We want a table saw with a sliding table, for carpenters and keen home woodworkers. They put it on a bench in a garage or on site and take it home in the van. They rip, crosscut and cut grooves, in wood up to 75 mm thick with the blade upright and 45 mm with it at 45 degrees, and any angle between. Height and angle must stay put while it runs. They need 450 mm between blade and fence, 350 mm of travel on the sliding table, and support for panels a metre wide, with up to 12 kg resting on an outer corner. Packed, it can't be wider than 950 mm. The feet have to stand on a bench 650 mm deep, and two people must be able to lift it, so 32 kg at most.

It runs from an ordinary 230 V socket and should draw less than 10 A. It must meet EN 62841-3-1 and must not start by itself after a power cut. Our dealers stock blades of 210, 255 and 315 mm, all with a 30 mm bore, a 2.8 mm kerf and a 1.8 mm plate, so use one of those. The customer's dust extractor has a hose of 38 mm bore.

We expect to sell 15,000 a year at about €449, which leaves €190 for parts and labour. We're a power-tool maker with a hand assembly line. We have no welding shop, and our milling machines can't face anything half a metre wide, so please design around that.

**Design reasoning**

**What the brief sets**

The hard cases are 75 mm of wood under an upright blade, a 45 degree tilt, and 12 kg on the outer corner of a support that must also pack away. Mass, packed width and cost limit the answers.

**Blade, motor and tilt**

1. **Blade: 255 mm.** At full height the arbor lies 44.5 mm below the table's surface, so the blade cuts 127.5 − 44.5 = 83 mm. A 210 mm blade on that arbor reaches only 60.5 mm. A 315 mm blade is deep enough, but needs a shroud 60 mm deeper, which swings 42 mm further sideways at 45 degrees, for depth nobody asked for.

2. **Arbor height.** The flanges are 60 mm across. At 45 degrees the outer one clears the underside of the 3 mm throat insert by 1.7 mm, so the arbor can hardly go higher.

3. **Motor: a bought universal motor with a gear stage, 2000 W.** It draws 2000/230 = 8.7 A at a power factor of 1; below 0.87 it would pass 10 A. An induction motor of this power weighs well over 10 kg against 4.6 kg here with the arbor, and would take the 28 kg saw past 32 kg. The gear stage puts the motor's axis 42 mm below the arbor. On the arbor's own axis, a body of 52 mm radius would stand through the table. At 4500 rpm the rim runs at 60 m/s.

4. **Tilt axis in the table's surface.** A hinge 20 mm below the surface would shift the blade 20 mm sideways at 45 degrees, and the throat is to be 12 mm wide. No shaft can lie in the surface, so two 8 mm pins at each end of the cradle run in arcs of 45 mm radius in steel brackets. Square to the tilted blade, 4.5 × cos 45° − 1.4 = 1.8 mm remains beside the kerf.

5. **Blade leans left, motor on the left.** Tilting then swings the motor down, away from the table.

**Holding and setting the blade**

6. **Height by an M12 × 1.75 screw.** Its lead angle is 2.9 degrees, well under the friction angle of about 8, so it holds itself. The die-cast carriage slides on two 12 mm hardened rods. One runs in round holes and the other in slots, so they can't bind against each other. The stroke is 84 mm, so the blade sinks 1 mm below the surface. The price is 84/1.75 = 48 turns.

7. **One handwheel for height and angle.** This saves a second drive. Pushed in, the wheel leaves its clutch pin after 4.5 mm and meets a curved rack after 6 mm. With 187 teeth to the circle against 22 on the pinion, 45 degrees takes just over one turn.

8. **Angle lock.** A cam lever clamps a steel arc plate through six disc springs, with an estimated 870 N, still to be tested. At 140 mm radius, two faces and a friction of 0.15 hold 2 × 0.15 × 870 × 0.14 = 37 N·m. The motor's weight, 42 N at some 130 mm, asks for about 5.5 N·m. The ends of the plate's slot stop the tilt at 0 and 45 degrees.

9. **Cradle as dust shroud.** One casting with 3.5 mm walls carries the lift and collects the dust, so no separate shroud is needed. Its outlet has a 38 mm end for the extractor and a branch for the guard's hose.

**Carrying the wood**

10. **Table: die-cast aluminium, 530 × 640 mm, with a 4 mm deck.** In iron the deck alone would weigh about 9 kg against 3.4 kg, which breaks the mass limit. It is too wide to face here, so it is used as cast and powder coated.

11. **Sliding table.** A 167 mm wide casting runs on two acetal dovetail guides in a trough of the table. Its travel is 400 mm between stops. The guides are set apart until their outer flanks take up the play.

12. **Extensions that pull out.** A fixed metre of table can't pack to 950 mm. On the right, aluminium rails carry a folded steel extension; on the left, another runs on two 12 mm steel rods. The outer edges reach 1138 mm apart, and the saw packs to 844 mm over the rail caps.
 - Right, 118 N on one rail, 428 mm beyond its glide: 50 N·m on about 1,700 mm³ gives 30 MPa.
 - Left, a corner load puts about 125 N on one rod, 240 mm out: 30 N·m on 170 mm³ gives about 177 MPa, against a yield of 235 MPa.
 - Tipping: the right corner lies 380 mm outside the line through the right feet's centres, so 118 N pulls with 45 N·m. The saw's 275 N holds that if its centre of mass lies at least 165 mm inside that line, which is still to be worked out with fence and rails right out.

13. **Fence.** One lever clamps both ends. Its cam pushes a rod through the hollow beam, and a rocker grips the rear rail. With the fence and rails right out, 538 mm lies between kerf and fence.

**Guarding and switching**

14. **Riving knife, 2 mm thick**, between the 1.8 mm plate and the 2.8 mm kerf, 5 mm behind the teeth. For grooves the guard comes off and the knife stands 4 mm below the blade's top. For through cuts it swings up 24 degrees about the arbor, so that the guard passes thick wood.

15. **No-volt switch.** A power cut drops it out, and only the green button restarts the saw. A 10 A overload breaker feeds it.

**Making, at 15,000 a year**

- Base, grille and push stick: moulded PP. The base has 3 mm walls, draft, and slides for its front panel, switch housing and rear holes.
- Rack, gears, levers, knobs, handwheel: moulded PA6-GF30, cored out.
- Guard: two clear PC halves without undercuts.
- Table, slide, cradle, carriage, fence head and block: die-cast A380, then drilled, and reamed or tapped where needed. Only the carriage's motor and knife seats are faced; the slide's dovetails are routed.
- Rails, beam, fence and gauge profiles: extruded 6063, sawn and anodised.
- Extensions, brackets, arc plate, shroud cover: blanked sheet, folded where needed. Nothing is welded.
- Flanges and pinion: sintered; the flanges are ground.
- Bought: motor, blade, switch, breaker, cords, hose, plungers, disc springs, feet and fasteners.

**Assembly**

1. Screw the guides to the table.
2. Build the cradle: carriage, rods, gears, lead screw, motor, knife, blade, cover.
3. Hang it under the table on its brackets.
4. Fit rack, breaker and switch box to the base, and screw base and table together.
5. Add dust outlet, angle lock and pointer, then the crank shaft with its wheel.
6. Push in the sliding table and fit its stop from below, before the grille closes the base. Add the feet.
7. Fit extensions, rails, insert, guard and hose.
8. Set on the fence and mitre gauge; align and test.

**Check against the brief**

| Target | Verdict |
|---|---|
| 75 mm upright | met, 83 mm |
| 45 mm at 45° | met by the blade, 58.7 mm; the guard passes about 50 mm, to be tested with its side flaps on |
| Height and angle stay put | met by calculation; vibration to be tested |
| 450 mm rip | met, 538 mm |
| 350 mm slide travel | met, 400 mm |
| Metre-wide support | met, 1138 mm |
| 12 kg on a corner | met on stress; either side bends 3 to 4 mm, plus its play; tipping isn't settled until the centre of mass is known |
| 950 mm packed | met, 844 mm |
| 650 mm bench | met, 574 mm over the feet |
| 32 kg | met, 28 kg |
| Under 10 A | not shown: 8.7 A leaves out the power factor, so the motor's maker must confirm the rated current |
| Stocked blade, 38 mm hose | met |
| No restart | met by the switch |
| EN 62841-3-1 | missed: with the knife up, the guard leaves rear teeth bare; all else in it is to be tested |
| €190 | not costed; the shared handwheel, the cradle as shroud and the universal motor serve it, but parts and labour must be priced before release |
| No welding, no wide facing | met; the table's flatness as cast is to be tested |

**One fault to mend, and the trade-offs I accept**

- With the knife swung up, about 95 mm of the rear teeth lie bare in front of it at full height. This one can't stay: before the saw is released, the guard must get side flaps that cover them and that the wood lifts. The model doesn't have these flaps yet. Their hinge and outline are still to be worked out. At full height the knife's swing carries the guard's pivot from 63 to 106 mm above the table. The flaps must reach the table from both heights, rise over 75 mm of wood from the upper one, and work beside the hose and at 45 degrees.
- The blade sinks wholly only with the guard off or swung clear of the table.
- Fully out, the extensions leave gaps of 258 mm on the right and 180 mm on the left.
- The left extension cocks if it is pulled by one end.
- The dust joints are push fits without seals.

design.py (build123d, millimetres) builds the pieces and their assembly, and ends with product, the parts list, where each made piece names the folder of its shop programs. Its other words: bodies: what moves as one, the first standing still; joins: how the copies of a body hold; joints: a tree, each at 0 in the pose drawn; stops: copies that meet at the end of a range; couples: gears, screws, belts and cables; followers: pushed along until they touch; springs: their two ends; cables: drawn only; order: each copy with the way it comes from, and how far; show: about six seconds of the product at work; carries: the load of its use; yearly: how many are made in a year; spec: the ratings, loads, sizes and flows of such a product; turn: leaves its place by turning. Part 1 of 4:

FILE: design.py
"""Benchtop table saw with sliding table. x = 0 is the blade's plane, y = 0 the table's middle."""
from functools import cache
from math import acos, atan2, cos, degrees, hypot, radians, sin, sqrt, tan

from build123d import *

UP, DOWN, LEFT, RIGHT, FRONT, REAR = (0, 0, 1), (0, 0, -1), (-1, 0, 0), (1, 0, 0), (0, -1, 0), (0, 1, 0)
TIGHT = 0.03  # how far under size a seat is, for a press fit
SHAFT_D, M6_CLEAR, M8_CLEAR = 12, 6.6, 8.6
THIN_NUT = {6: 3, 8: 4, 12: 6}  # heights to ISO 4035

# Table
TOP, SKIN, SKIRT_Z = 335, 4, 310
TABLE_L, TABLE_R, EDGE = -280, 250, 320
SLOT_X, SLOT_W, SLOT_Z = 141, 24, 328
INSERT, INSERT_T = (-26, 54, -130, 235), 3
THROAT = (-4.5, 7.5, -103, 214)  # 12 wide, to EN 62841-3-1
INSERT_SCREWS = [(42, -120), (-10, 224)]
BASE_SCREWS = [(x, y) for x in (-197, 167) for y in (-150, 180)]
POINTER_X, POINTER_Z = -58, 328

# Sliding table
SLIDE_X, SLIDE_W, SLIDE_Z, BED_Z, SLIDE_TRAVEL = -172, 167, 323, 322, 200
GUIDE_DX, GUIDE_W, GUIDE_PLAY, GUIDE_TOP, DOVETAIL = 60, 22, 0.6, 330.5, 76
# The guides are set apart until their outer flanks take up the play; the ends of the stroke uncover their screws
GUIDE_YS, GUIDE_SET, GUIDE_SEAT_D, GUIDE_SEAT = (-255, -130, 130, 255), 0.2, 10, 2.6
STOP_DX, STOP_Y, BUFFER_D, PARK_Y, PARK_Z, PARK_CATCH, PARK_PULL = 30, -25, 13, 305, 303.5, 2.5, 5

# Rails and extensions
RAIL_Z0, RAIL_Z1, RAIL_WALL, T_SLOT = 293, 322, 2, 11
RAIL_Z = (RAIL_Z0 + RAIL_Z1) / 2
RAIL_L, FRONT_RAIL_R, REAR_RAIL_R, REAR_RAIL_Y = -316, 522, 468, 344
SCALE_EDGE, GROOVE_F, GROOVE_Z, BEAD_Y, RAIL_OUT = -350, -368, 306, -387, 150
GLIDE_L, GLIDE_NECK, LUG_T, SLOT_NUT_L, RAIL_STOP_X = 20, 2.4, 8, 25, RAIL_L + 15
GLIDE_XS = (RAIL_STOP_X + SLOT_NUT_L / 2 + RAIL_OUT + GLIDE_L / 2, 190)
RAIL_LOCKS, RAIL_LOCK_SWING = [(231, -1), (140, 1)], 65  # (x, side)
TAPE_X, TAPE_Y, TAPE_L, TAPE_W, TAPE_T = -300, -347, 810, 13, 0.3
PAN_T, PAN_R, PAN_END = 1.2, 1.2, 42
RIGHT_X, RIGHT_W, RIGHT_SIDE, RIGHT_HOLE = 413, 110, 21, 30
LEFT_X, LEFT_W, LEFT_OUT = -370, 60, 120
ROD_Y, ROD_Z, ROD_LENGTH, ROD_LUG, ROD_HOLE = 285, 302, 320, -214, 12.2
ROD_X = LEFT_X - LEFT_W / 2 + PAN_T
ROD_PIN = ROD_LUG + 6.2 + LEFT_OUT - ROD_X

# Base
BASE_X, BASE_Y, RIM_Z, WALL, LEAN = -15, 15, 12, 3, tan(radians(2))
PANEL_Y, PANEL_BACK, PANEL_DRAFT = -166, -163.7, 0.6
FEET = [(BASE_X + 253 * i, BASE_Y + 263 * j) for i in (-1, 1) for j in (-1, 1)]
GRILLE_Z, FOOT_SEAT = 23, 29
HOUSE_Y, SCALE_Y, TOWER_Y, BACK_Y = -227, -190, -190, 280
SWITCH_X, SWITCH_Z, SWITCH_SCREW = -202, 93, 28
BOX_DEEP, BOOT_DEEP, GLANDS, GLAND_HOLE, CORD_D = 62, 62, [(-13, -9), (13, -9), (0, 11)], 12.5, 6.5
RESET_X, RESET_Z, CORD_X, CORD_Z = -216, 154, -100, 85
STICK_X, STICK_Z, STICK_T, STICK_KEY = 307, 38, 16, -20

# Tilt: angles count from plumb toward the right, about the line where the blade passes the table's top
AXIS_Z, TILT = TOP, 45
LOCK_R, LOCK_A, ARC_T, ARC_SCREWS, ARC_SET = 140, -9, 3, (-21, 44), 0.7
RACK_IN, RACK_R, RACK_SCREWS, RACK_SEAT, GEAR_W = 161, 173.5, (-17, 11.5, 40), 4, 8
MODULE, RACK_TEETH, PINION_TEETH, BEVEL_TEETH = 2, 187, 22, 16
CRANK_X, CRANK_Z = -38, 129.5  # 209 from the axis, as rack and pinion need
CRANK_A = degrees(atan2(CRANK_X, AXIS_Z - CRANK_Z))
POINTER_R, SCALE_R, SCALE_A = 212, 270, -22.3
WHEEL_Y, WHEEL_PUSH, GRIP_R, GRIP_A = -250, 13, 62, -36
# Pushed in, the wheel leaves its clutch pin at 4.5, turns free, and meets the rack at 6
WHEEL_HUB, CLUTCH, CLUTCH_DEEP = 70, 22, 4.5
CAM_R, CAM_THROW, CAM_WASHER, TIE_BOSS = 11, 1, 3, 17

# Cradle, lift and drive
CRADLE_F, CRADLE_B, CRADLE_Z, BACK_X, COVER_X, CAST_WALL, CAST_DRAFT, LUG = -142, 257, 68, -14, 28, 3.5, 1.5, 9
# Two pins at each end of the cradle run in arcs of a bracket, so that the axis needs no shaft
PIVOT_F, PIVOT_B, PIVOT_PLAY, PIVOT_R, PIVOT_ANGLES = -143, 258, 0.3, 45, (-56, 11)
BRACKET_T, BRACKET_R, BRACKET_W, BRACKET_Z, BRACKET_FOOT, BRACKET_REACH, BRACKET_XS = 2.5, 2, 124, 327, 23, 14.5, (-14, 52)
BRACKET_YS = (PIVOT_F - PIVOT_PLAY - BRACKET_REACH, PIVOT_B + PIVOT_PLAY + BRACKET_REACH)
NUT_BAR_W, NUT_BAR_T, COVER_Z, COVER_NOTCH = 12, 6, 288, 70
COVER_SCREWS = [(-137, 272), (-137, 115), (-54, 73), (150, 73), (252, 135), (252, 272)]
OUTLET_X, OUTLET_Z, DUST_D, SPIGOT_L, BRANCH_Y, BRANCH_H = 9, 92, 32, 25, 345, 55
LIFT_RODS, LIFT_Z0, LIFT_Z1, STROKE = (-42, 100), 139, 311, 84
SCREW_Y, SCREW_Z0, SCREW_Z1, PITCH, BEVEL_HEEL, BEVEL_BACK, BEVEL_PIN = -72, 75, 287, 1.75, 22, 33, 28
COLLAR_Z, CRANK_Y0, CRANK_Y1, COLLAR_Y = 83, -233, -84, -146.5
PLATE_X, MOTOR_X, MOTOR_Z = -52, -56, 248.5
BLADE_D, BLADE_T, BLADE_Y, CUT_DEPTH = 255, 1.8, 28, 83
ARBOR_Z = TOP + CUT_DEPTH - BLADE_D / 2
MOTOR_SCREWS = [(BLADE_Y + 48 * i, MOTOR_Z + 38 * j) for i in (-1, 1) for j in (-1, 1)]
FLANGE_D, FLANGE_T, FLANGE_RING, FLANGE_STOCK, ARBOR_D = 60, 7, 42, 0.15, 18
BLADE_SEAT, SEAT_H = 29.99, 1.6  # 30 g6, for a blade to EN 847-1 with a 30 H7 bore
# The knife stands low for grooves. For through cuts it is swung up about the arbor, so that the guard passes wood of the full depth.
KNIFE_T, KNIFE_GAP, KNIFE_TOP, KNIFE_R, KNIFE_ANGLES, KNIFE_RAISE = 2, 5, 414, 160, (-17, -3), 24
KNIFE_EDGE_R, KNIFE_LAND, KNIFE_BEVEL = BLADE_D / 2 + KNIFE_GAP, 0.8, 12
KNIFE_PAD, SHIM_T = (172, 200, 236, 292), 0.5  # the shim is picked from 0.3 to 0.8, to centre the knife in the kerf
PAD_X = -KNIFE_T / 2 - SHIM_T

# Guard
GUARD_Y, GUARD_Z, GUARD_W, GUARD_WALL, GUARD_SWING, SPRING_L = 157, 398, 18, 2.5, 50, 10
# Pressed past its stop, the guard lands on the table before a boss meets the teeth
GUARD_SCREWS = [(-170, 478), (-112, 398), (-48, 417), (60, 441), (126, KNIFE_TOP + 4)]
PORT_AT, PORT_A, PORT_D = (0, 165, 421), 35, 30
PORT_WAY = Vector(0, cos(radians(PORT_A)), sin(radians(PORT_A)))

# Fence, about its own middle plane
FENCE_X, BEAM_W, BEAM_Z0, BEAM_Z1, BEAM_F, BEAM_B = 399, 36, 338, 402, -415, 346
HEAD_Z, HEAD_WALL, BEAM_BOLTS, SIDE_BOLTS, SIDE_Z = 323, 3.5, (-378, -345), (-280, -178), 354
LEVER_Y, LEVER_Z, LEVER_R, LEVER_THROW, PUSH_X, ADJUST_X = -443, 368, 14, 1.5, 9.2, 7
WINDOW_X, WINDOW_Y, WINDOW_W, WINDOW_L, LENS_Y, LENS_Z = 50, -364, 44, 53, -359, 328
ROCKER_Y, ROCKER_Z, ROCKER_T, ROCKER_SPRING_Z, BLOCK_SCREW_X, BLOCK_SCREW_Y = 362, 348, 7.5, 331, 10, 336
PUSH_D, PUSH_Y0, PUSH_Y1 = 8, LEVER_Y + LEVER_R + LEVER_THROW, 355
FACE_T, FACE_H, FACE_Z = 12, 62, 336
LEAF_T, LEAF_W, LEAF_R, LEAF_RUNS, LEAF_BENDS = 0.8, 30, 3.2, (22, 18, 3), (105, -45)

# Mitre gauge, about its pivot
GAUGE_Y, GAUGE_A, GAUGE_SWING, BAR_TOP = -86, -45, 60, TOP - 0.4
HEAD_R, HEAD_TOP, GAUGE_TOP, KNOB_R, BAR_LOCK_Y = 54, 354, 382, 40, 120
INDEX_F, INDEX_B, INDEX_Z, INDEX_PULL, INDEX_ANGLES, INDEX_SCREWS = -56, -86, 347, 4, (-45, 0, 45), [(-6.6, -74), (6.6, -74)]
FACE_Y, FACE_L, FACE_BOLT_X, FACE_BOLT_Z = 11, 244, 32, 370
POST_D, POST_Z0, POST_Z1, POST_PIN_Z, ARM_Z, ARM_H, ARM_REACH, PAD_Z = 15, TOP + 0.5, 481, 373, 428, 17, 71, 366


def polar(r, angle):
    return r * cos(radians(angle)), r * sin(radians(angle))


def hung(r, angle):
    """(x, z) of a point that hangs r from the tilt axis."""
    return r * sin(radians(angle)), AXIS_Z - r * cos(radians(angle))


def round_arbor(r, angle):
    """(y, z) of a point that lies r from the arbor."""
    y, z = polar(r, angle)
    return BLADE_Y + y, ARBOR_Z + z


def both(points):
    """An outline from its right half."""
    return points + [(-u, v) for u, v in reversed(points)]


def aim(at, way, x=None):
    return Location(Plane(at, x or (REAR if Vector(way).X else RIGHT), way))


# Sketches
def poly(points, r=0, grow=0):
    with BuildSketch() as s:
        Polygon(*points, align=None)
        if grow:
            offset(amount=grow, kind=Kind.INTERSECTION)
        if r:
            fillet(s.vertices(), r)
    return s.sketch


def rect(u0, u1, v0, v1, r=0, grow=0):
    u0, u1, v0, v1 = min(u0, u1) - grow, max(u0, u1) + grow, min(v0, v1) - grow, max(v0, v1) + grow
    return poly([(u0, v0), (u1, v0), (u1, v1), (u0, v1)], r)


def oblong(w, h, at=(0, 0), r=0):
    return Pos(at) * rect(-w / 2, w / 2, -h / 2, h / 2, r)


def disc(d, at=(0, 0)):
    with BuildSketch() as s, Locations(at):
        Circle(d / 2)
    return s.sketch


def hexagon(flats, at=(0, 0)):
    return Pos(at) * poly([polar(flats / sqrt(3), 60 * k) for k in range(6)])


def hex_seat(flats, at=(0, 0)):
    """Turns the head of an ISO 4017 bolt or an ISO 4032 nut. Its grip only serves until the screw clamps the piece."""
    return hexagon(flats - 2 * TIGHT, at)


def slot(a, b, w):
    with BuildSketch() as s:
        SlotCenterPoint(((a[0] + b[0]) / 2, (a[1] + b[1]) / 2), b, w)
    return s.sketch


def arc_slot(r, a0, a1, w, at=(0, AXIS_Z)):
    with BuildSketch() as s:
        with BuildLine(mode=Mode.PRIVATE):
            arc = CenterArc(at, r, a0 - 90, a1 - a0)
        SlotArc(arc, w)
    return s.sketch


def sector(r0, r1, a0, a1, r=0):
    with BuildSketch() as s:
        with BuildLine():
            for radius in (r0, r1):
                CenterArc((0, AXIS_Z), radius, a0 - 90, a1 - a0)
            for a in (a0, a1):
                Line(hung(r0, a), hung(r1, a))
        make_face()
        if r:
            fillet(s.vertices(), r)
    return s.sketch


def flank(teeth):
    """(radius, half angle) at root, pitch circle and tip of an involute tooth of 20 degrees, with backlash."""
    pitch = MODULE * teeth / 2
    base = pitch * cos(radians(20))
    involute = lambda r: degrees(tan(a := acos(min(1, base / r))) - a)
    return [(r, 84 / teeth + involute(pitch) - involute(r)) for r in (pitch - 1.25 * MODULE, pitch, pitch + MODULE)]


def toothed(side, teeth, phase=0):
    with BuildSketch() as s:
        with BuildLine():
            for k in range(teeth):
                mid = phase + 360 * k / teeth
                rise, fall = ([polar(r, mid + way * a) for r, a in side] for way in (-1, 1))
                ThreePointArc(*rise)
                Line(rise[2], fall[2])
                ThreePointArc(*fall)
                Line(fall[0], polar(side[0][0], mid + 360 / teeth - side[0][1]))
        make_face()
    return s.sketch


# Features
def prism(sketch, axis, start, end, draft=0):
    """A sketch on the other two axes, extruded from start to end. It narrows by the draft."""
    plane, sign = {"x": (Plane.YZ, 1), "y": (Plane.XZ, -1), "z": (Plane.XY, 1)}[axis]
    way = Vector(0, 0, sign * (end - start))
    solid = Solid.extrude(sketch.face(), way)
    if draft:
        solid = solid.draft([f for f in solid.faces() if abs(f.normal_at().Z) < 0.5], Plane((0, 0, 0), z_dir=way), draft)
    return plane.offset(sign * start) * solid


def pad(sketch, axis, start, end, draft=0, mode=Mode.ADD):
    add([prism(s, axis, start, end, draft) for s in (sketch if isinstance(sketch, list) else [sketch])], mode=mode)


def pocket(sketch, axis, start, end, draft=0):
    pad(sketch, axis, start, end, draft, Mode.SUBTRACT)


def turned(points):
    """A solid of revolution about z, from (radius, z)."""
    with BuildPart() as p:
        with BuildSketch(Plane.XZ):
            Polygon(*points, align=None)
        revolve(axis=Axis.Z)
    return p.part


def hole(at, along, d, depth, **more):
    return dict(at=at, along=along, d=d, depth=depth, **more)


def tapped(at, along, size, depth):
    pitch = {4: 0.7, 5: 0.8, 6: 1, 8: 1.25, 12: 1.75}[size]
    return hole(at, along, round(size - pitch, 1), depth + 2 * pitch, tap=size, tap_depth=depth)


def reamed(at, along, d, depth, under=0):
    return hole(at, along, d - (0.2 if d < 13 else 0.5), depth, ream=d - under)


def drill(holes):
    """Cuts drilled holes, with their points, threads and countersinks."""
    tools = []
    for h in holes:
        r, deep = h.get("ream", h["d"]) / 2, h["depth"]
        mouth, sink = h.get("tap", 2 * r) / 2, h.get("countersink", 0) / 2
        side = [(sink, 0), (mouth, sink - mouth)] if sink else [(mouth, 0)]
        if "tap" in h:
            side += [(mouth, h["tap_depth"]), (r, h["tap_depth"])]
        tools.append(aim(h["at"], h["along"]) * turned([(0, 0), *side, (r, deep), (0, deep + 0.6 * r)]))
    if tools:
        add(tools, mode=Mode.SUBTRACT)


# ---------------------------------------------------------------- Base
def leaning(y, z, way=FRONT):
    """y of a wall of the base at height z."""
    return y - way[1] * LEAN * z


def panel_inside(z):
    return PANEL_BACK + WALL - (SKIRT_Z + 10 - z) * tan(radians(PANEL_DRAFT))


def on_wall(x, y, z, way=FRONT):
    return aim((x, leaning(y, z, way), z), (0, way[1], LEAN))


def facetted(points, wall, r=5):
    with BuildPart() as p:
        ConvexPolyhedron(points)
        if wall:
            offset(amount=-wall, kind=Kind.INTERSECTION)
        fillet([e for e in p.edges() if e.center().Z > RIM_Z / 2], r - wall)
    return p.part


def hump(x0, x1, side, wall):
    """A block with leaning flanks, from its side view."""
    return facetted([(x + way * LEAN * z, y, z) for y, z in side for x, way in ((x0, 1), (x1, -1))], wall)


def upright(y0, y1, top, back=None):
    return [(y0, 0), (leaning(y0, top), top), (leaning(y1, back or top, REAR), back or top), (y1, 0)]


@cache
def base_body(wall=0):
    """The base's outside or, with a wall, the room in it."""
    haunch = [(-269, 0), (leaning(-269, 44), 44), (-212, 68), (-130, 68), (-90, 30), (-88, 0)]
    heel = [(299, 0), (leaning(299, 35, REAR), 35), (240, 56), (150, 56), (120, 30), (118, 0)]
    with BuildPart() as tower:
        corners = [(BASE_X + i * (u - LEAN * z), BASE_Y + j * (v - LEAN * z), z) for z in (0, SKIRT_Z)
                   for u, v in ((256, 183), (234, BASE_Y - TOWER_Y)) for i in (-1, 1) for j in (-1, 1)]
        add(facetted(corners, wall, 8))
        recess = [(-178, PANEL_BACK), (150, PANEL_BACK), (172, -200), (-200, -200)]
        pocket(poly(recess, grow=wall), "z", SKIRT_Z + 10, -1, PANEL_DRAFT)
        for side in (-1, 1):
            flutes = [(15, -44, 74, 162), (6, -124, -84, 134), (3, -118, -86, 40), (6, 114, 154, 134), (3, 116, 148, 40)]
            for deep, y0, y1, floor in flutes:
                dent = rect(BASE_X + side * (245 - deep), BASE_X + side * 290, y0 - 5, y1 + 5, grow=wall)
                pocket(dent, "z", SKIRT_Z + 10, floor - wall, 2)
    with BuildPart() as dial:
        add(hump(-182, 170, upright(SCALE_Y, -120, 132), wall))
        pocket(disc(2 * (SCALE_R + wall), (0, AXIS_Z)), "y", -200, -110, 8)
    with BuildPart() as apron:
        add(hump(-165, 176, upright(-232, -125, 72), wall))
        pocket(poly(both([(95, 39), (185, 86), (185, 120)]), grow=wall), "y", -235, -115, 3)
    with BuildPart() as corners:
        add([hump(150, 289, haunch, wall), hump(-319, -120, haunch, wall)])
        pocket(rect(-236, 206, -290, -70, grow=wall), "z", 80, 42 - wall, 2)
        add([hump(150, 289, heel, wall), hump(-319, -180, heel, wall)])
        pocket([oblong(46 + 2 * wall, 80 + 2 * wall, (x, y + (18 if y > 0 else -18))) for x, y in FEET], "z", 80, FOOT_SEAT - wall, 3)
    with BuildPart() as p:
        add([tower.part, dial.part, apron.part, corners.part,
             hump(-140, 168, upright(-242, -130, 20), wall),  # front lip
             hump(-316, 286, upright(-120, 150, 35), wall),  # side skirts
             hump(262, 316, upright(-90, 112, STICK_Z), wall),  # push stick's ledge
             hump(-244, -159, upright(HOUSE_Y, -150, 138, 141), wall),  # switch house
             hump(160, 214, [(-233, 0), (-229, 110), (-180, 127), (-150, 127), (-145, 0)], wall),  # buttress
             hump(-306, -230, upright(-203, 200, 120), wall), hump(-288, -225, upright(-168, 165, 152), wall),  # left steps
             hump(-242, 220, upright(160, BACK_Y, SKIRT_Z - 1), wall)])  # room for the cradle
        split(bisect_by=Plane.XY.offset(RIM_Z - wall))
    return p.part


def foot_arches():
    return [prism(disc(32, (x, 1.5)), "y", -269, -260) for x, y in FEET if y < 0]


@cache
def make_base():
    outlet_r, outlet_a = hypot(OUTLET_X, AXIS_Z - OUTLET_Z), degrees(atan2(OUTLET_X, AXIS_Z - OUTLET_Z))
    scale_face = on_wall(0, SCALE_Y, 0) * Pos(0, 0, -0.4)
    with BuildPart() as p:
        add(base_body())
        pad(sector(123, 197, -27, 48, 4), "y", PANEL_Y + 3, PANEL_Y)
        pad(poly([(-82, 36), (104, 36), (104, 44), (37, 49), (37, 46), (3, 48), (3, 52), (-82, 46)]), "x", STICK_X + 1, STICK_X + 5)
        pad(rect(-82, 104, 36, 46), "x", STICK_X - 21, STICK_X - 17)
        pad(oblong(20, 3, (STICK_X - STICK_T / 2, STICK_KEY)), "z", 36, 45, 2)  # keeps the push stick from sliding off
        add([base_body(WALL), *foot_arches()], mode=Mode.SUBTRACT)
        pad([disc(16, at) for at in BASE_SCREWS], "z", SKIRT_Z - 1, SKIRT_Z - 14, 1)
        pocket([disc(8, at) for at in BASE_SCREWS], "z", SKIRT_Z, SKIRT_Z - 14)  # for M6 heat-set inserts, 8.7 over the knurl
        opening = [(-90, -150), (75, -150), (75, 265.5), (-90, 265.5), (-90, 100), (-215, 100), (-215, -45), (-90, -45)]
        pocket(poly(opening, 8), "z", SKIRT_Z + 1, SKIRT_Z - 8, 1)
        pocket([disc(M6_CLEAR, at) for at in FEET], "z", FOOT_SEAT, FOOT_SEAT - WALL)
        front = [arc_slot(POINTER_R, SCALE_A, CRANK_A + TILT + 2, 38), arc_slot(LOCK_R, LOCK_A, LOCK_A + TILT, 17)]
        front += [disc(5.5, hung(LOCK_R, a)) for a in ARC_SCREWS] + [disc(5.5, hung(RACK_R, a)) for a in RACK_SCREWS]
        pocket(front, "y", PANEL_Y - 1, PANEL_Y + 6, 1)
        # The bevel scale's ticks are sunk into the moulding, in place of a label
        ticks = [Pos(0, AXIS_Z) * Rot(0, 0, SCALE_A + a) * rect(-0.35, 0.35, -SCALE_R - 1, -SCALE_R - (15 if a % 5 == 0 else 9))
                 for a in range(TILT + 1)]
        add([scale_face * prism(tick, "z", 0, 1) for tick in ticks], mode=Mode.SUBTRACT)
        house = [oblong(28, 46, (SWITCH_X, SWITCH_Z), 2), *(disc(5, (SWITCH_X, SWITCH_Z + k * SWITCH_SCREW)) for k in (-1, 1))]
        pocket(house, "y", HOUSE_Y, HOUSE_Y + 10)
        pocket(disc(11.5, (RESET_X, RESET_Z)), "y", TOWER_Y, TOWER_Y + 12)
        pocket([arc_slot(outlet_r, outlet_a, outlet_a + TILT, 42), disc(GLAND_HOLE, (CORD_X, CORD_Z))], "y", BACK_Y, BACK_Y - 12, 1)
    return p.part


def make_grille():
    outline = [(-308, -260), (-132, -260), (-132, -208), (160, -208), (160, -260), (278, -260),
               (278, 290), (160, 290), (160, 268), (-190, 268), (-190, 290), (-308, 290)]
    with BuildPart() as p:
        pad(poly(outline, 5), "z", GRILLE_Z + WALL, GRILLE_Z)
        pad([oblong(560, 2.2, (BASE_X, y)) for y in (-195, -45, 105, 255)], "z", GRILLE_Z, GRILLE_Z - 8, 1)
        pocket([oblong(8, 120, (BASE_X + 24 * i, y)) for i in range(-9, 10) for y in (-120, 30, 180)], "z", GRILLE_Z + WALL, GRILLE_Z)
        pocket([disc(M6_CLEAR, at) for at in FEET], "z", GRILLE_Z + WALL, GRILLE_Z)
    return p.part

def make_push_stick():
    """Lies in the plane y, z; the lattice faces +x."""
    notch = [(STICK_KEY + y, STICK_Z + z) for y, z in ((-9, 0), (-5, 8), (5, 8), (9, 0))]
    back = [Vector(206, 62), Vector(-128, 86)]
    outline = [(-226, 62), (-216, 52), (-125, 58), (-100, STICK_Z), *notch, (118, STICK_Z), (186, 12), (166, 42), *back, (-220, 79)]
    with BuildPart() as frame:
        pad(poly(outline, 3), "x", -STICK_T / 2, 0, 1)
        pad([disc(2, back[0] + (back[1] - back[0]) * k / 56) for k in range(3, 53)], "x", -STICK_T / 2, 0, 1)  # grip
        pocket(poly(outline, 0.5, -2.5), "x", 0, -6.5, 1)
    with BuildPart() as lattice:
        bars = [Pos(-232 + 26 * k, 58) * Rot(0, 0, a) * oblong(2, 130) for k in range(18) for a in (-28, 28)]
        pad(bars, "x", -7, -0.5, 1)
        pad(poly(outline, grow=-1.5), "x", -STICK_T / 2, 0, mode=Mode.INTERSECT)
    with BuildPart() as p:
        add([frame.part, lattice.part])
        mirror(about=Plane.YZ.offset(-STICK_T / 2))
    return p.part


def make_rack():
    side = flank(RACK_TEETH)
    gaps = [poly([hung(r, CRANK_A + 360 / RACK_TEETH * (k + way / 2) - way * a) for way in (-1, 1) for r, a in side[::2 * way]])
            for k in range(-5, 29)]
    with BuildPart() as p:
        pad(sector(RACK_IN, side[2][0] - 0.1, -21.5, 44.5), "y", 0, -GEAR_W)
        pad(sector(RACK_IN + 0.5, RACK_IN + 3.5, -21, 44), "y", -GEAR_W, -GEAR_W - 1.5, 10)
        pocket(gaps, "y", 0, -GEAR_W)
        pocket(sector(RACK_IN + 3, 182, -20.5, 43.5, 1), "y", 0, 3 - GEAR_W, 1)
        pad([disc(14, hung(RACK_R, a)) for a in RACK_SCREWS], "y", 3 - GEAR_W, 0, 1)
        pocket([disc(10.5, hung(RACK_R, a)) for a in RACK_SCREWS], "y", -GEAR_W, -RACK_SEAT, 1)
        pocket([disc(5.5, hung(RACK_R, a)) for a in RACK_SCREWS], "y", 0, -GEAR_W)
    return p.part


def make_arc_plate():
    """The ends of its slot stop the tilt; it is set on its screws so that the blade stands square."""
    shy = degrees(0.3 / LOCK_R)
    with BuildPart() as p:
        pad(sector(LOCK_R - 14, LOCK_R + 15, -26, 49, 10), "y", 0, -ARC_T)
        pocket(arc_slot(LOCK_R, LOCK_A + shy, LOCK_A + TILT - shy, M8_CLEAR), "y", 0, -ARC_T)
        pocket([slot(hung(LOCK_R, a - ARC_SET), hung(LOCK_R, a + ARC_SET), 5.5) for a in ARC_SCREWS], "y", 0, -ARC_T)
    return p.part


def make_switch_surround():
    with BuildPart() as p:
        pad(oblong(62, 86, r=6), "z", 0, 22, 1)
        fillet(p.edges().group_by(Axis.Z)[-1], 2)
        pocket(oblong(57, 81, r=3.5), "z", 0, 19.5, 1)
        pad(oblong(49, 73, r=5), "z", 20, 0, 1)
        pocket(oblong(44, 68, r=3), "z", 22, 2.5, 1)
        pocket([oblong(22.4, 40.4), disc(4.6, (0, SWITCH_SCREW)), disc(4.6, (0, -SWITCH_SCREW))], "z", 0, 2.5)
    return p.part


def make_switch_box():
    ears = [(0, k * SWITCH_SCREW) for k in (-1, 1)]
    with BuildPart() as p:
        pad(oblong(60, 50, r=5), "z", 0, -BOX_DEEP, 1)
        pad([disc(9, at) for at in ears], "z", 0, -16, 1)
        pocket(oblong(55, 45, r=2.5), "z", 0, WALL - BOX_DEEP, 1)
        pocket([disc(3.5, at) for at in ears], "z", 0, -16, 0.5)
        pocket([disc(GLAND_HOLE, at) for at in GLANDS], "z", -BOX_DEEP, WALL - BOX_DEEP, 1)  # for M12 glands to EN 62444
    return p.part


# ---------------------------------------------------------------- Table
TABLE_HOLES = [
    *(hole((x, y, TOP if x > 0 else BED_Z), DOWN, M6_CLEAR, 28, countersink=13.5) for x, y in BASE_SCREWS),
    *(hole((x, y, TOP), DOWN, 5.5, 10, countersink=11.3) for x in BRACKET_XS for y in BRACKET_YS),
    *(tapped((x, y, TOP - INSERT_T), DOWN, 4, 10) for x, y in INSERT_SCREWS),
    *(tapped((SLIDE_X + k * GUIDE_DX, y, BED_Z), DOWN, 4, 12) for k in (-1, 1) for y in GUIDE_YS),
    *(tapped((x, k * EDGE, RAIL_Z), (0, -k, 0), 6, 11) for k in (-1, 1) for x in GLIDE_XS),
    *(hole((TABLE_L, k * ROD_Y, ROD_Z), RIGHT, ROD_HOLE, 74) for k in (-1, 1)),
    *(hole((x, k * EDGE, RAIL_Z), (0, -k, 0), M8_CLEAR, 10) for x, k in RAIL_LOCKS),
    tapped((ROD_LUG, -ROD_Y, ROD_Z - 14), UP, 6, 11),
    hole((SLIDE_X, PARK_Y, BED_Z), DOWN, 9, 23, tap=10, pitch=1, tap_depth=21),
    tapped((POINTER_X, -EDGE, POINTER_Z), REAR, 4, 7),
]


def make_table(holes=TABLE_HOLES):
    under, bed, inner = TOP - SKIN, SLIDE_W / 2 + 1, EDGE - 2
    with BuildPart() as p:
        pad(rect(TABLE_L, TABLE_R, -EDGE, EDGE, 8), "z", SKIRT_Z, TOP, 1)
        fillet(p.edges().group_by(Axis.Z)[-1], 1.5)
        pocket(rect(TABLE_L, TABLE_R, -EDGE, EDGE, 4, -SKIN), "z", SKIRT_Z, under, CAST_DRAFT)
        floors = [(oblong(2 * (bed + SKIN), 2 * inner, (SLIDE_X, 0)), BED_Z - SKIN),
                  (oblong(SLOT_W + 2 * SKIN, 2 * inner, (SLOT_X, 0)), SLOT_Z - SKIN), (rect(*INSERT, 16, SKIN), under - 2.5)]
        for outline, z in floors:
            pad(outline, "z", under + 1, z, CAST_DRAFT)
        ribs = [rect(TABLE_L + 2, 205, -237, -233)]
        ribs += [rect(85, TABLE_R - 2, y - 2, y + 2) for y in (-110, 0, 110, 235)] + [rect(TABLE_L + 2, -84, 233, 237)]
        ribs += [oblong(4, 2 * inner, (x, 0)) for x in (85, 205, -185)] + [rect(TABLE_L + 2, -185, y - 2, y + 2) for y in (-110, 150)]
        # With the pivot brackets, these keep fingers out of the gap between base and table
        ribs += [oblong(21, 4, (75.5 * k, y)) for k in (-1, 1) for y in (-153, 267.5)]
        pad(ribs, "z", under + 1, SKIRT_Z, CAST_DRAFT)  # they stand on the base's walls
        pad([disc(16, at) for at in BASE_SCREWS], "z", under + 1, SKIRT_Z, CAST_DRAFT)
        pad([disc(14, (x, y)) for x in BRACKET_XS for y in BRACKET_YS], "z", under, BRACKET_Z, CAST_DRAFT)
        pad([disc(9, at) for at in INSERT_SCREWS], "z", under, under - 7, CAST_DRAFT)
        pad([disc(9, (SLIDE_X + k * GUIDE_DX, y)) for k in (-1, 1) for y in GUIDE_YS], "z", BED_Z, BED_Z - 10, CAST_DRAFT)
        pad(disc(17, (SLIDE_X, PARK_Y)), "z", BED_Z, PARK_Z, 1)
        pad(disc(13, (ROD_LUG, -ROD_Y)), "z", BED_Z, ROD_Z - 14, 1)
        pad([oblong(LUG_T + 1.4, 25, (ROD_LUG, k * ROD_Y)) for k in (-1, 1)], "z", under + 1, ROD_Z - 14, 1)
        pad([oblong(LUG_T - 2, 25, (TABLE_L + LUG_T / 2 + 1.4, k * ROD_Y)) for k in (-1, 1)], "z", under + 1, SKIRT_Z, 1)
        pad([oblong(LUG_T, 24, (TABLE_L + LUG_T / 2, k * ROD_Y)) for k in (-1, 1)], "z", SKIRT_Z, ROD_Z - 11, 1)
        lugs = [(x, k) for x in GLIDE_XS for k in (-1, 1)] + RAIL_LOCKS
        pad([rect(x - 11.4, x + 11.4, k * inner, k * (EDGE - LUG_T - 0.4)) for x, k in lugs], "z", under + 1, SKIRT_Z, 1)
        pad([rect(x - 11, x + 11, k * EDGE, k * (EDGE - LUG_T)) for x, k in lugs], "z", SKIRT_Z, RAIL_Z - 11, 1)
        pocket([disc(6.2, at) for at in BASE_SCREWS], "z", SKIRT_Z, under - 1, 2)
        pocket(disc(8.5, (SLIDE_X, PARK_Y)), "z", PARK_Z, BED_Z, CAST_DRAFT)
        pocket(disc(4.8, (ROD_LUG, -ROD_Y)), "z", ROD_Z - 14, ROD_Z + 3, CAST_DRAFT)
        pocket(disc(7, (ROD_LUG, -ROD_Y)), "z", BED_Z, ROD_Z + 8, CAST_DRAFT)
        pocket(oblong(2 * bed, 2 * EDGE + 9, (SLIDE_X, 0)), "z", TOP, BED_Z, CAST_DRAFT)
        pocket(oblong(SLOT_W, 2 * EDGE + 9, (SLOT_X, 0)), "z", TOP, SLOT_Z, CAST_DRAFT)  # takes the gauge's bar; no undercut
        pocket(rect(*INSERT, 12, 0.3), "z", TOP, TOP - INSERT_T, CAST_DRAFT)
        pocket(rect(INSERT[0] + 5, INSERT[1] - 5, -108, 215, 5), "z", TOP - INSERT_T, under - 3, 3)
        pocket(oblong(BUFFER_D + 2, 2 * SLIDE_TRAVEL + BUFFER_D, (SLIDE_X + STOP_DX, STOP_Y), 2), "z", BED_Z, BED_Z - SKIN, CAST_DRAFT)
        drill(holes)
    return p.part


INSERT_HOLES = [hole((x, y, TOP), DOWN, 4.5, INSERT_T + 1, countersink=9.1) for x, y in INSERT_SCREWS]


def make_insert(holes=INSERT_HOLES):
    """Aluminium: stiff beside the slot, and harmless to the teeth."""
    with BuildPart() as p:
        pad(rect(*INSERT, 12), "z", TOP, TOP - INSERT_T)
        pocket(rect(*THROAT, 3), "z", TOP, TOP - INSERT_T)
        drill(holes)
    return p.part


def dovetail(wide, z_wide, z_narrow):
    narrow = wide - 2 * abs(z_wide - z_narrow) / tan(radians(DOVETAIL))
    return poly(both([(wide / 2, z_wide), (narrow / 2, z_narrow)]))


GAUGE_SLOT_W = SLOT_W - 0.5
SLIDE_HOLES = [hole((STOP_DX, STOP_Y, SLIDE_Z), UP, 3.3, 8.5, tap=4, tap_depth=7.2)]


def make_sliding_table(machined=True):
    inner = EDGE - 2
    with BuildPart() as p:
        pad(oblong(SLIDE_W, 2 * EDGE, r=3), "z", SLIDE_Z, TOP, 1)
        fillet(p.edges().group_by(Axis.Z)[-1], 1)
        pocket(oblong(SLIDE_W - 2 * SKIN, 2 * (EDGE - SKIN), r=2), "z", SLIDE_Z, TOP - SKIN, 3)
        pad([oblong(31, 2 * inner, (k * GUIDE_DX, 0)) for k in (-1, 0, 1)], "z", TOP - 3, SLIDE_Z, 3)
        pad([oblong(SLIDE_W - 4, 3.5, (0, y)) for y in (-200, -70, 70, 200)], "z", TOP - 3, SLIDE_Z + 1.5, 3)
        pad(disc(10, (STOP_DX, STOP_Y)), "z", TOP - 3, SLIDE_Z, 3)
        pocket([oblong(17.5, 2 * EDGE + 9, (k * GUIDE_DX, 0)) for k in (-1, 1)], "z", SLIDE_Z, GUIDE_TOP - 0.5, 3)
        pocket(oblong(19, 2 * EDGE + 9), "z", TOP, SLOT_Z + 0.5, 3)
        pocket(disc(6, (0, PARK_Y)), "z", SLIDE_Z, SLIDE_Z + PARK_CATCH + 0.7, 3)  # for the parking pin
        if machined:
            pocket([Pos(k * GUIDE_DX, 0) * dovetail(GUIDE_W + GUIDE_PLAY, GUIDE_TOP, SLIDE_Z) for k in (-1, 1)], "y", -EDGE, EDGE)
            pocket(dovetail(GAUGE_SLOT_W, SLOT_Z, TOP), "y", -EDGE, EDGE)
            drill(SLIDE_HOLES)
    return p.part


GUIDE_HOLES = [hole((0, y, GUIDE_TOP), DOWN, 5.2, 10) for y in GUIDE_YS]


def guide_section():
    return dovetail(GUIDE_W, GUIDE_TOP, BED_Z)


def make_slide_guide():
    with BuildPart() as p:
        pad(guide_section(), "y", -EDGE, EDGE)
        pocket([disc(GUIDE_SEAT_D, (0, y)) for y in GUIDE_YS], "z", GUIDE_TOP, GUIDE_TOP - GUIDE_SEAT)
        drill(GUIDE_HOLES)
    return p.part


def make_rail_pointer():
    with BuildPart() as p:
        pad(rect(-7, 7, -5.5, 6, 1), "z", 0, 2.5)
        pad(rect(-7, 7, -5.5, -4.1), "z", 2.5, 16, 0.5)
        pocket(disc(4.4), "z", 0, 2.5)
    return p.part


def bracket_web(top):
    """The upright leg, with an arc for each of the cradle's pins."""
    with BuildSketch() as s:
        add(poly(both([(25, 277), (BRACKET_W / 2, 303), (BRACKET_W / 2, top)])))
        fillet(s.vertices().sort_by(Axis.Y)[:4], 8)
        add([arc_slot(PIVOT_R, a - 2, a + TILT + 2, 8.1) for a in PIVOT_ANGLES], mode=Mode.SUBTRACT)
    return s.sketch


def bracket_holes(y):
    """Wide, so that the blade can be set parallel to the slots, and the cradle's end play taken up. They serve either end."""
    return [disc(8, (k * x, y)) for x in BRACKET_XS for k in (-1, 1)]


def make_pivot_bracket():
    with BuildPart() as p:
        pad(rect(0, -2 * BRACKET_FOOT, 250, BRACKET_Z, BRACKET_R + BRACKET_T), "x", -BRACKET_W / 2, BRACKET_W / 2)
        pocket(rect(-BRACKET_T, -2 * BRACKET_FOOT, 240, BRACKET_Z - BRACKET_T, BRACKET_R), "x", -BRACKET_W / 2, BRACKET_W / 2)
        pad(bracket_web(BRACKET_Z), "y", 0, -BRACKET_FOOT, mode=Mode.INTERSECT)
        pocket(bracket_holes(-BRACKET_REACH), "z", BRACKET_Z, BRACKET_Z - BRACKET_T)
    return p.part


NUT_BAR_ENDS = (BRACKET_XS[0] - 8, BRACKET_XS[1] + 8)
NUT_BAR_HOLES = [tapped((x, 0, 0), DOWN, 5, NUT_BAR_T + 2) for x in BRACKET_XS]


def make_nut_bar():
    """Clamps a pivot bracket from below, so that it is eased and set with a key from above."""
    with BuildPart() as p:
        pad(rect(-NUT_BAR_W / 2, NUT_BAR_W / 2, -NUT_BAR_T, 0), "x", *NUT_BAR_ENDS)
        drill(NUT_BAR_HOLES)
    return p.part


# ---------------------------------------------------------------- Rails and extensions
FRONT_RAIL = [(-EDGE, RAIL_Z1), (-348, RAIL_Z1), (SCALE_EDGE, 320), (SCALE_EDGE, GROOVE_Z), (GROOVE_F, GROOVE_Z), (GROOVE_F, 312.5),
              (-370, 314), (-382, 314), (BEAD_Y, 309), (BEAD_Y, 298), (-382, RAIL_Z0), (-EDGE, RAIL_Z0)]
REAR_RAIL = [(EDGE, RAIL_Z0), (REAR_RAIL_Y, RAIL_Z0), (REAR_RAIL_Y, RAIL_Z1), (EDGE, RAIL_Z1)]


def rail_section(outline, side):
    """A hollow profile, with a T-slot toward the table."""
    with BuildSketch() as s:
        add(poly(outline, 0.8))
        add(poly(outline, grow=-RAIL_WALL), mode=Mode.SUBTRACT)
        add(rect(side * (EDGE + 8), side * (EDGE + 8 + RAIL_WALL), RAIL_Z0 + 1, RAIL_Z1 - 1))
        add(oblong(6, T_SLOT, (side * EDGE, RAIL_Z)), mode=Mode.SUBTRACT)
        if side < 0:
            add(rect(SCALE_EDGE, SCALE_EDGE + RAIL_WALL, RAIL_Z0 + 1, GROOVE_Z))
    return s.sketch


def make_front_rail():
    with BuildPart() as p:
        pad(rail_section(FRONT_RAIL, -1), "x", RAIL_L, FRONT_RAIL_R)
    return p.part


def make_rear_rail():
    with BuildPart() as p:
        pad(rail_section(REAR_RAIL, 1), "x", RAIL_L, REAR_RAIL_R)
    return p.part


def end_cap(outline, plugs, side):
    """A plate with hollow plugs, for a profile that ends at x = 0. The soft band round each plug is squeezed by 0.4 a side."""
    with BuildPart() as p:
        pad(poly(outline, 0.8), "x", 0, 3 * side)
        for start, end, draft in ((0, -8, 0), (-8, -12, 12)):
            pad([rect(*plug, 1.5, 0.4) for plug in plugs], "x", start * side, end * side, draft)
        pocket([rect(*plug, 0.5, -2.6) for plug in plugs], "x", -12 * side, 0, 1)
    return p.part


def make_front_cap(side=1):
    return end_cap(FRONT_RAIL, [(SCALE_EDGE + RAIL_WALL, -EDGE - 10, RAIL_Z0 + RAIL_WALL, RAIL_Z1 - RAIL_WALL)], side)


def make_left_front_cap():
    return make_front_cap(-1)


def make_rear_cap():
    return end_cap(REAR_RAIL, [(EDGE + 10, REAR_RAIL_Y - RAIL_WALL, RAIL_Z0 + RAIL_WALL, RAIL_Z1 - RAIL_WALL)], 1)


def make_rail_glide():
    with BuildPart() as p:
        pad(oblong(GLIDE_L, 18, r=2), "z", GLIDE_NECK, GLIDE_NECK + 4, 1)
        pad(oblong(GLIDE_L - 2, T_SLOT - 0.4, r=1), "z", GLIDE_NECK, 0)
        with Locations((0, 0, GLIDE_NECK + 4)):
            CounterSinkHole(3.2, 6.75, counter_sink_angle=90)
    return p.part


def channel(width, depth):
    with BuildSketch() as s:
        for inset, mode in ((0, Mode.ADD), (PAN_T, Mode.SUBTRACT)):
            add(rect(inset - width / 2, width / 2 - inset, -depth - 9, -inset, PAN_R + PAN_T - inset), mode=mode)
        add(rect(-width, width, -depth - 10, -depth), mode=Mode.SUBTRACT)
    return s.sketch


def pan(width, length, side):
    """A sheet with four flanges turned down; its top is z = 0."""
    bend = PAN_R + PAN_T
    with BuildPart() as p:
        pad(channel(width, side), "y", bend - length / 2, length / 2 - bend)
        pad(channel(length, PAN_END), "x", bend - width / 2, width / 2 - bend)
    return p.part


RIGHT_HOLES = [(k * RIGHT_HOLE, RAIL_Z - TOP) for k in (-1, 1)]


def make_right_extension():
    with BuildPart() as p:
        add(pan(RIGHT_W, 2 * EDGE, RIGHT_SIDE))
        pocket([disc(M6_CLEAR, at) for at in RIGHT_HOLES], "y", -EDGE, EDGE)
    return p.part


LEFT_LENGTH, LEFT_HOLES = 2 * EDGE - 2, [(k * ROD_Y, ROD_Z - TOP) for k in (-1, 1)]


def make_left_extension():
    with BuildPart() as p:
        add(pan(LEFT_W, LEFT_LENGTH, PAN_END))
        pocket([disc(ROD_HOLE, at) for at in LEFT_HOLES], "x", 0, LEFT_W)
        pocket([disc(M6_CLEAR, at) for at in LEFT_HOLES], "x", 0, -LEFT_W)
    return p.part


def rod(d, z0, z1, holes=()):
    with BuildPart() as p:
        pad(disc(d), "z", z0, z1)
        drill(holes)
    return p.part


def cross_hole(z, d=SHAFT_D):
    """For a spring pin to ISO 8752."""
    return hole((-d / 2, 0, z), RIGHT, 4, d + 2)


EXTENSION_ROD_HOLES = [tapped((0, 0, 0), UP, 6, 17), cross_hole(ROD_PIN)]


def make_extension_rod():
    return rod(SHAFT_D, 0, ROD_LENGTH, EXTENSION_ROD_HOLES)


# ---------------------------------------------------------------- Levers and knobs
def cam_hub(r, throw, half):
    """An eccentric about x. Its high point faces +y, just past centre, so that the lever stays shut."""
    with BuildPart() as p:
        pad(disc(2 * r, (throw, throw / 6)), "x", -half, half)
        pad(poly(both([(half - 0.4, throw - 20), (half, throw), (half - 0.4, throw + 20)])), "z", -20, 20, mode=Mode.INTERSECT)
    return p.part


def rod_notch():
    """Room in a hub for the tie rod, whose ends stop the lever at 0 and 90 degrees."""
    return prism(rect(-4.7, 4.7, -4.15, 15), "y", 13, -4, 1)


def nut_bores():
    """The seat of the barrel nut, cored from both sides."""
    return [prism(disc(12.4), "x", 12 * side, 0, 0.5) for side in (-1, 1)]


def make_bevel_lever():
    outline = [(-44, -87), (-12, -87), (-15, -42), (10, -23), (10, -8), (-11, -8), (-47, -48)]
    with BuildPart() as p:
        pad(poly(outline, 3), "y", CAM_THROW, -13, 1)
        pocket(poly(outline, 1, -3), "y", CAM_THROW, -10, 1)
        pocket(rect(-37, -23, -79, -59, 2), "y", -13, -12.3, 20)
        add(cam_hub(CAM_R, CAM_THROW, 11))
        add([rod_notch(), *nut_bores()], mode=Mode.SUBTRACT)
    return p.part


PADDLE_Z, PADDLE_SEAT, PADDLE_BACK = 2, 6.8, 11


def make_rail_lever():
    """Turns an M8 nut about z. Its twelve-point socket is put on the tightened nut so that the lever hangs plumb."""
    with BuildPart() as p:
        pad(rect(-12.5, 12.5, 0, 82, 4), "z", PADDLE_Z, PADDLE_BACK, 1)
        pocket(rect(-9, 9, 3, 79, 2), "z", PADDLE_BACK, PADDLE_Z + 3, 1)
        pad([slot((-7, 48 + 4 * k), (7, 48 + 4 * k), 1.8) for k in range(7)], "z", PADDLE_Z, PADDLE_Z - 0.8, 10)
        pad(disc(22), "z", PADDLE_Z, PADDLE_BACK, 1)
        pad(disc(20), "z", PADDLE_Z, 0.5, 2)
        pocket([Rot(0, 0, a) * hex_seat(13) for a in (0, 30)], "z", 0, PADDLE_SEAT)
        pocket(disc(M8_CLEAR), "z", PADDLE_BACK, PADDLE_SEAT, 0.5)
    return p.part


KNOB_SEAT, STAR_Z0, STAR_Z1 = 6, 5.5, 11.3


def make_star_knob():
    """Takes the head or the nut of an M6 bolt."""
    with BuildPart() as p:
        pad(disc(28), "z", STAR_Z0, STAR_Z1, 1.5)
        chamfer(p.edges().group_by(Axis.Z)[-1], 1)
        pocket([disc(11, polar(15, 30 + 60 * k)) for k in range(6)], "z", STAR_Z1, STAR_Z0, 1.5)
        pad(disc(16), "z", STAR_Z0, 0, 2)
        pocket(hex_seat(10), "z", STAR_Z1, KNOB_SEAT)
        pocket(disc(6.2), "z", 0, KNOB_SEAT)
    return p.part


THUMB_SEAT = 4


def make_thumb_nut():
    with BuildPart() as p:
        pad(disc(20), "z", THUMB_SEAT, THUMB_SEAT + 5.5, 2)
        pocket([disc(4, polar(11, 30 + 60 * k)) for k in range(6)], "z", THUMB_SEAT + 5.5, THUMB_SEAT, 2)
        pad(disc(15), "z", THUMB_SEAT, 0, 2)
        pocket(hex_seat(10), "z", THUMB_SEAT + 5.5, THUMB_SEAT)
        pocket(disc(6.2), "z", 0, THUMB_SEAT)
    return p.part


# ---------------------------------------------------------------- Cradle, lift and drive
CRADLE_OUTLINE = [(CRADLE_F, 331), (CRADLE_F, 112), (-55, CRADLE_Z), (CRADLE_B, CRADLE_Z), (CRADLE_B, 331)]
LOCK_X, LOCK_Z = hung(LOCK_R, LOCK_A)
NEEDLE_X, NEEDLE_Z = hung(POINTER_R, SCALE_A)

LUG_TIP = CRANK_X - 12.5
PIVOTS = [hung(PIVOT_R, a) for a in PIVOT_ANGLES]
PIVOT_SEATS = [((x, y, z), way) for y, way in ((PIVOT_F, REAR), (PIVOT_B, FRONT)) for x, z in PIVOTS]
CRADLE_HOLES = [
    *(reamed(at, way, 8, 14, TIGHT) for at, way in PIVOT_SEATS),
    *(reamed((CRANK_X, y, z), way, 12, 13) for y in LIFT_RODS for z, way in ((LIFT_Z1, DOWN), (LIFT_Z0, UP))),
    *(tapped((LUG_TIP, y, LIFT_Z1 - LUG / 2), RIGHT, 4, 9) for y in LIFT_RODS),
    hole((CRANK_X, CRADLE_F, CRANK_Z), REAR, 12.1, 39),
    hole((CRANK_X, SCREW_Y, COLLAR_Z), UP, 12.1, 17),
    tapped((LOCK_X, CRADLE_F, LOCK_Z), REAR, 8, TIE_BOSS + 3),
    tapped((NEEDLE_X, CRADLE_F, NEEDLE_Z), REAR, 4, 11),
    tapped((OUTLET_X, CRADLE_B - LUG / 2, CRADLE_Z), UP, 4, 11),
]


def cradle_cores():
    """The socket of the dust outlet, and the pilot of the tie rod's thread."""
    return [prism(disc(DUST_D, (OUTLET_X, OUTLET_Z)), "y", CRADLE_B, CRADLE_B - SPIGOT_L, CAST_DRAFT),
            prism(disc(6.5, (LOCK_X, LOCK_Z)), "y", CRADLE_F, CRADLE_F + TIE_BOSS, CAST_DRAFT)]


def make_cradle(holes=CRADLE_HOLES):
    """The dust shroud, with the lugs of the lift on its back."""
    floor, gear_back = BACK_X + CAST_WALL, CRANK_Z - BEVEL_BACK
    room = [(CRADLE_F, 350), *CRADLE_OUTLINE[1:4], (CRADLE_B, 350)]
    with BuildPart() as p:
        pad(poly(CRADLE_OUTLINE), "x", BACK_X, COVER_X, 1)
        pocket(poly(room, grow=-CAST_WALL), "x", COVER_X, floor, CAST_DRAFT)
        pocket(rect(PIVOT_F + LUG, PIVOT_B - LUG, LIFT_Z1, 340), "x", floor + 1, BACK_X, 3)
        for (x, z), side in zip(PIVOTS, (-1, 1)):
            pad([rect(y, y + LUG * k, z - 8, z + 8) for y, k in ((PIVOT_F, 1), (PIVOT_B, -1))], "x", BACK_X, x + 8 * side, 1)
        pad([disc(9.5, at) for at in COVER_SCREWS], "x", floor, COVER_X, 1)
        webs = [rect(CRADLE_B - deep, CRADLE_B - deep + thick, CRADLE_Z + 2, OUTLET_Z + 22) for deep, thick in ((9, 7), (SPIGOT_L, 5))]
        pad(webs, "x", floor, COVER_X, 1)
        pad(rect(CRADLE_F, CRADLE_F + TIE_BOSS, LOCK_Z - 7.5, LOCK_Z + 7.5), "x", BACK_X, LOCK_X - 7.5, 1)
        pocket(poly([(-15, 326.4), (-2, 326), (COVER_X + 1, COVER_Z), (COVER_X + 1, 340), (-15, 340)]), "y", -150, 270)
        lugs = [rect(y - 12, y + 12, z, z + LUG) for y in LIFT_RODS for z in (LIFT_Z0, LIFT_Z1 - LUG)]
        lugs += [rect(SCREW_Y - 13, SCREW_Y + 13, gear_back - LUG, gear_back),
                 rect(SCREW_Y - BEVEL_BACK - LUG, SCREW_Y - BEVEL_BACK, CRANK_Z - 12, CRANK_Z + 12)]
        pad(lugs, "x", BACK_X, LUG_TIP, CAST_DRAFT)
        pad(rect(CRADLE_F, CRADLE_F + LUG, CRANK_Z - 12, CRANK_Z + 17), "x", BACK_X, NEEDLE_X - 7, 1)
        low = ARBOR_Z - STROKE
        pocket([slot((BLADE_Y, low), (BLADE_Y, 340), 53), rect(168, 204, 148, 296, 4)], "x", floor + 1, BACK_X, 3)
        pocket([disc(3.8, at) for at in COVER_SCREWS], "x", COVER_X, COVER_X - 14, 1.5)
        add(cradle_cores(), mode=Mode.SUBTRACT)
        drill(holes)
    return p.part


def make_shroud_cover():
    with BuildPart() as p:
        pad(poly([(CRADLE_F, COVER_Z), *CRADLE_OUTLINE[1:4], (CRADLE_B, COVER_Z)], 4), "x", 0, 1)
        pocket(disc(COVER_NOTCH, (BLADE_Y, ARBOR_Z)), "x", 0, 1)  # lets the arbor's nut and flange come off
        pocket([disc(4.6, at) for at in COVER_SCREWS], "x", 0, 1)
    return p.part


def outlet_bore():
    return prism(disc(33), "y", BRANCH_Y + 40, CRADLE_B - SPIGOT_L - 1, 1.2)


def branch_bore():
    return prism(disc(PORT_D - 4.5, (0, BRANCH_Y)), "z", BRANCH_H, 0, 1)


OUTLET_HOLES = [hole((0, CRADLE_B - LUG / 2, -DUST_D / 2), UP, 4.3, 4)]  # takes the set screw's tip


def make_dust_outlet(holes=OUTLET_HOLES):  # for a 38 hose
    with BuildPart() as p:
        pad(disc(38), "y", BRANCH_Y, CRADLE_B, 1)
        pad(disc(38), "y", BRANCH_Y, BRANCH_Y + 40, 0.5)
        pad(disc(DUST_D - 0.4), "y", CRADLE_B, CRADLE_B - SPIGOT_L, CAST_DRAFT)
        pad(disc(PORT_D, (0, BRANCH_Y)), "z", 0, BRANCH_H)
        add([outlet_bore(), branch_bore()], mode=Mode.SUBTRACT)
        drill(holes)
    return p.part


LUG_Z0, LUG_Z1, NUT_Z0, NUT_Z1 = LIFT_Z0 + LUG + STROKE + 0.5, LIFT_Z1 - LUG - 0.5, 250, 273
KNIFE_PIN, KNIFE_SCREW = (round_arbor(KNIFE_R, a) for a in KNIFE_ANGLES)
MOTOR_SEAT, FACING = (110, 90), 0.5
ROD_SLOT = dict(w=SHAFT_D, h=SHAFT_D + 0.8, r=SHAFT_D / 2 - 0.1)  # the far rod only keeps the carriage from turning, so that it can't jam
CARRIAGE_HOLES = [
    *(reamed((CRANK_X, y, LUG_Z1), DOWN, 12, LUG_Z1 - LUG_Z0 + 3) for y in LIFT_RODS),
    tapped((CRANK_X, SCREW_Y, NUT_Z1), DOWN, 12, NUT_Z1 - NUT_Z0 + 4),
    *(tapped((MOTOR_X, y, z), RIGHT, 6, 16) for y, z in MOTOR_SCREWS),
    tapped((PAD_X, *KNIFE_SCREW), LEFT, 6, 11), reamed((PAD_X, *KNIFE_PIN), LEFT, 6, 11, TIGHT),
]


def make_carriage(holes=CARRIAGE_HOLES, stock=0):
    """The seats of motor and knife are milled parallel."""
    outline = [(-86, 244), (-58, 228), (-30, 228), (-30, 201), (86, 201), (86, 228), (204, 228), (204, 297), (116, 304),
               (70, 304), (55, 319), (1, 319), (-14, 304), (-58, 304), (-86, 270)]
    with BuildPart() as p:
        pad(poly(outline, 3), "x", PLATE_X, MOTOR_X + 0.5, 3)
        pad(oblong(*MOTOR_SEAT, (BLADE_Y, MOTOR_Z), 7), "x", MOTOR_X + 0.5, MOTOR_X - stock, 3)
        lugs = [rect(y - 12, y + 12, z, z + LUG) for y in LIFT_RODS for z in (LUG_Z0, LUG_Z1 - LUG)]
        lugs += [rect(SCREW_Y - 11, SCREW_Y + 11, z, z + LUG) for z in (NUT_Z0, NUT_Z1 - LUG)]
        pad(lugs, "x", PLATE_X, CRANK_X + 11, CAST_DRAFT)
        pad([rect(LIFT_RODS[1] + 10, 175, z, z + 4) for z in (LUG_Z0 + 6, 287)], "x", PLATE_X, CRANK_X, CAST_DRAFT)
        pad([disc(13, at) for at in MOTOR_SCREWS], "x", PLATE_X, PLATE_X + 9, 2)
        pad(rect(*KNIFE_PAD, 5), "x", PLATE_X, PAD_X + stock, CAST_DRAFT)
        pocket(rect(176, 196, 240, 288, 3), "x", MOTOR_X, -9, CAST_DRAFT)
        pocket(disc(49, (BLADE_Y, ARBOR_Z)), "x", MOTOR_X - FACING, PLATE_X, 3)
        pocket([disc(4.6, at) for at in MOTOR_SCREWS], "x", MOTOR_X - FACING, PLATE_X + 9, 2.5)
        if holes:
            drill(holes)
            pocket(oblong(at=(CRANK_X, LIFT_RODS[1]), **ROD_SLOT), "z", LUG_Z0, LUG_Z1)
    return p.part
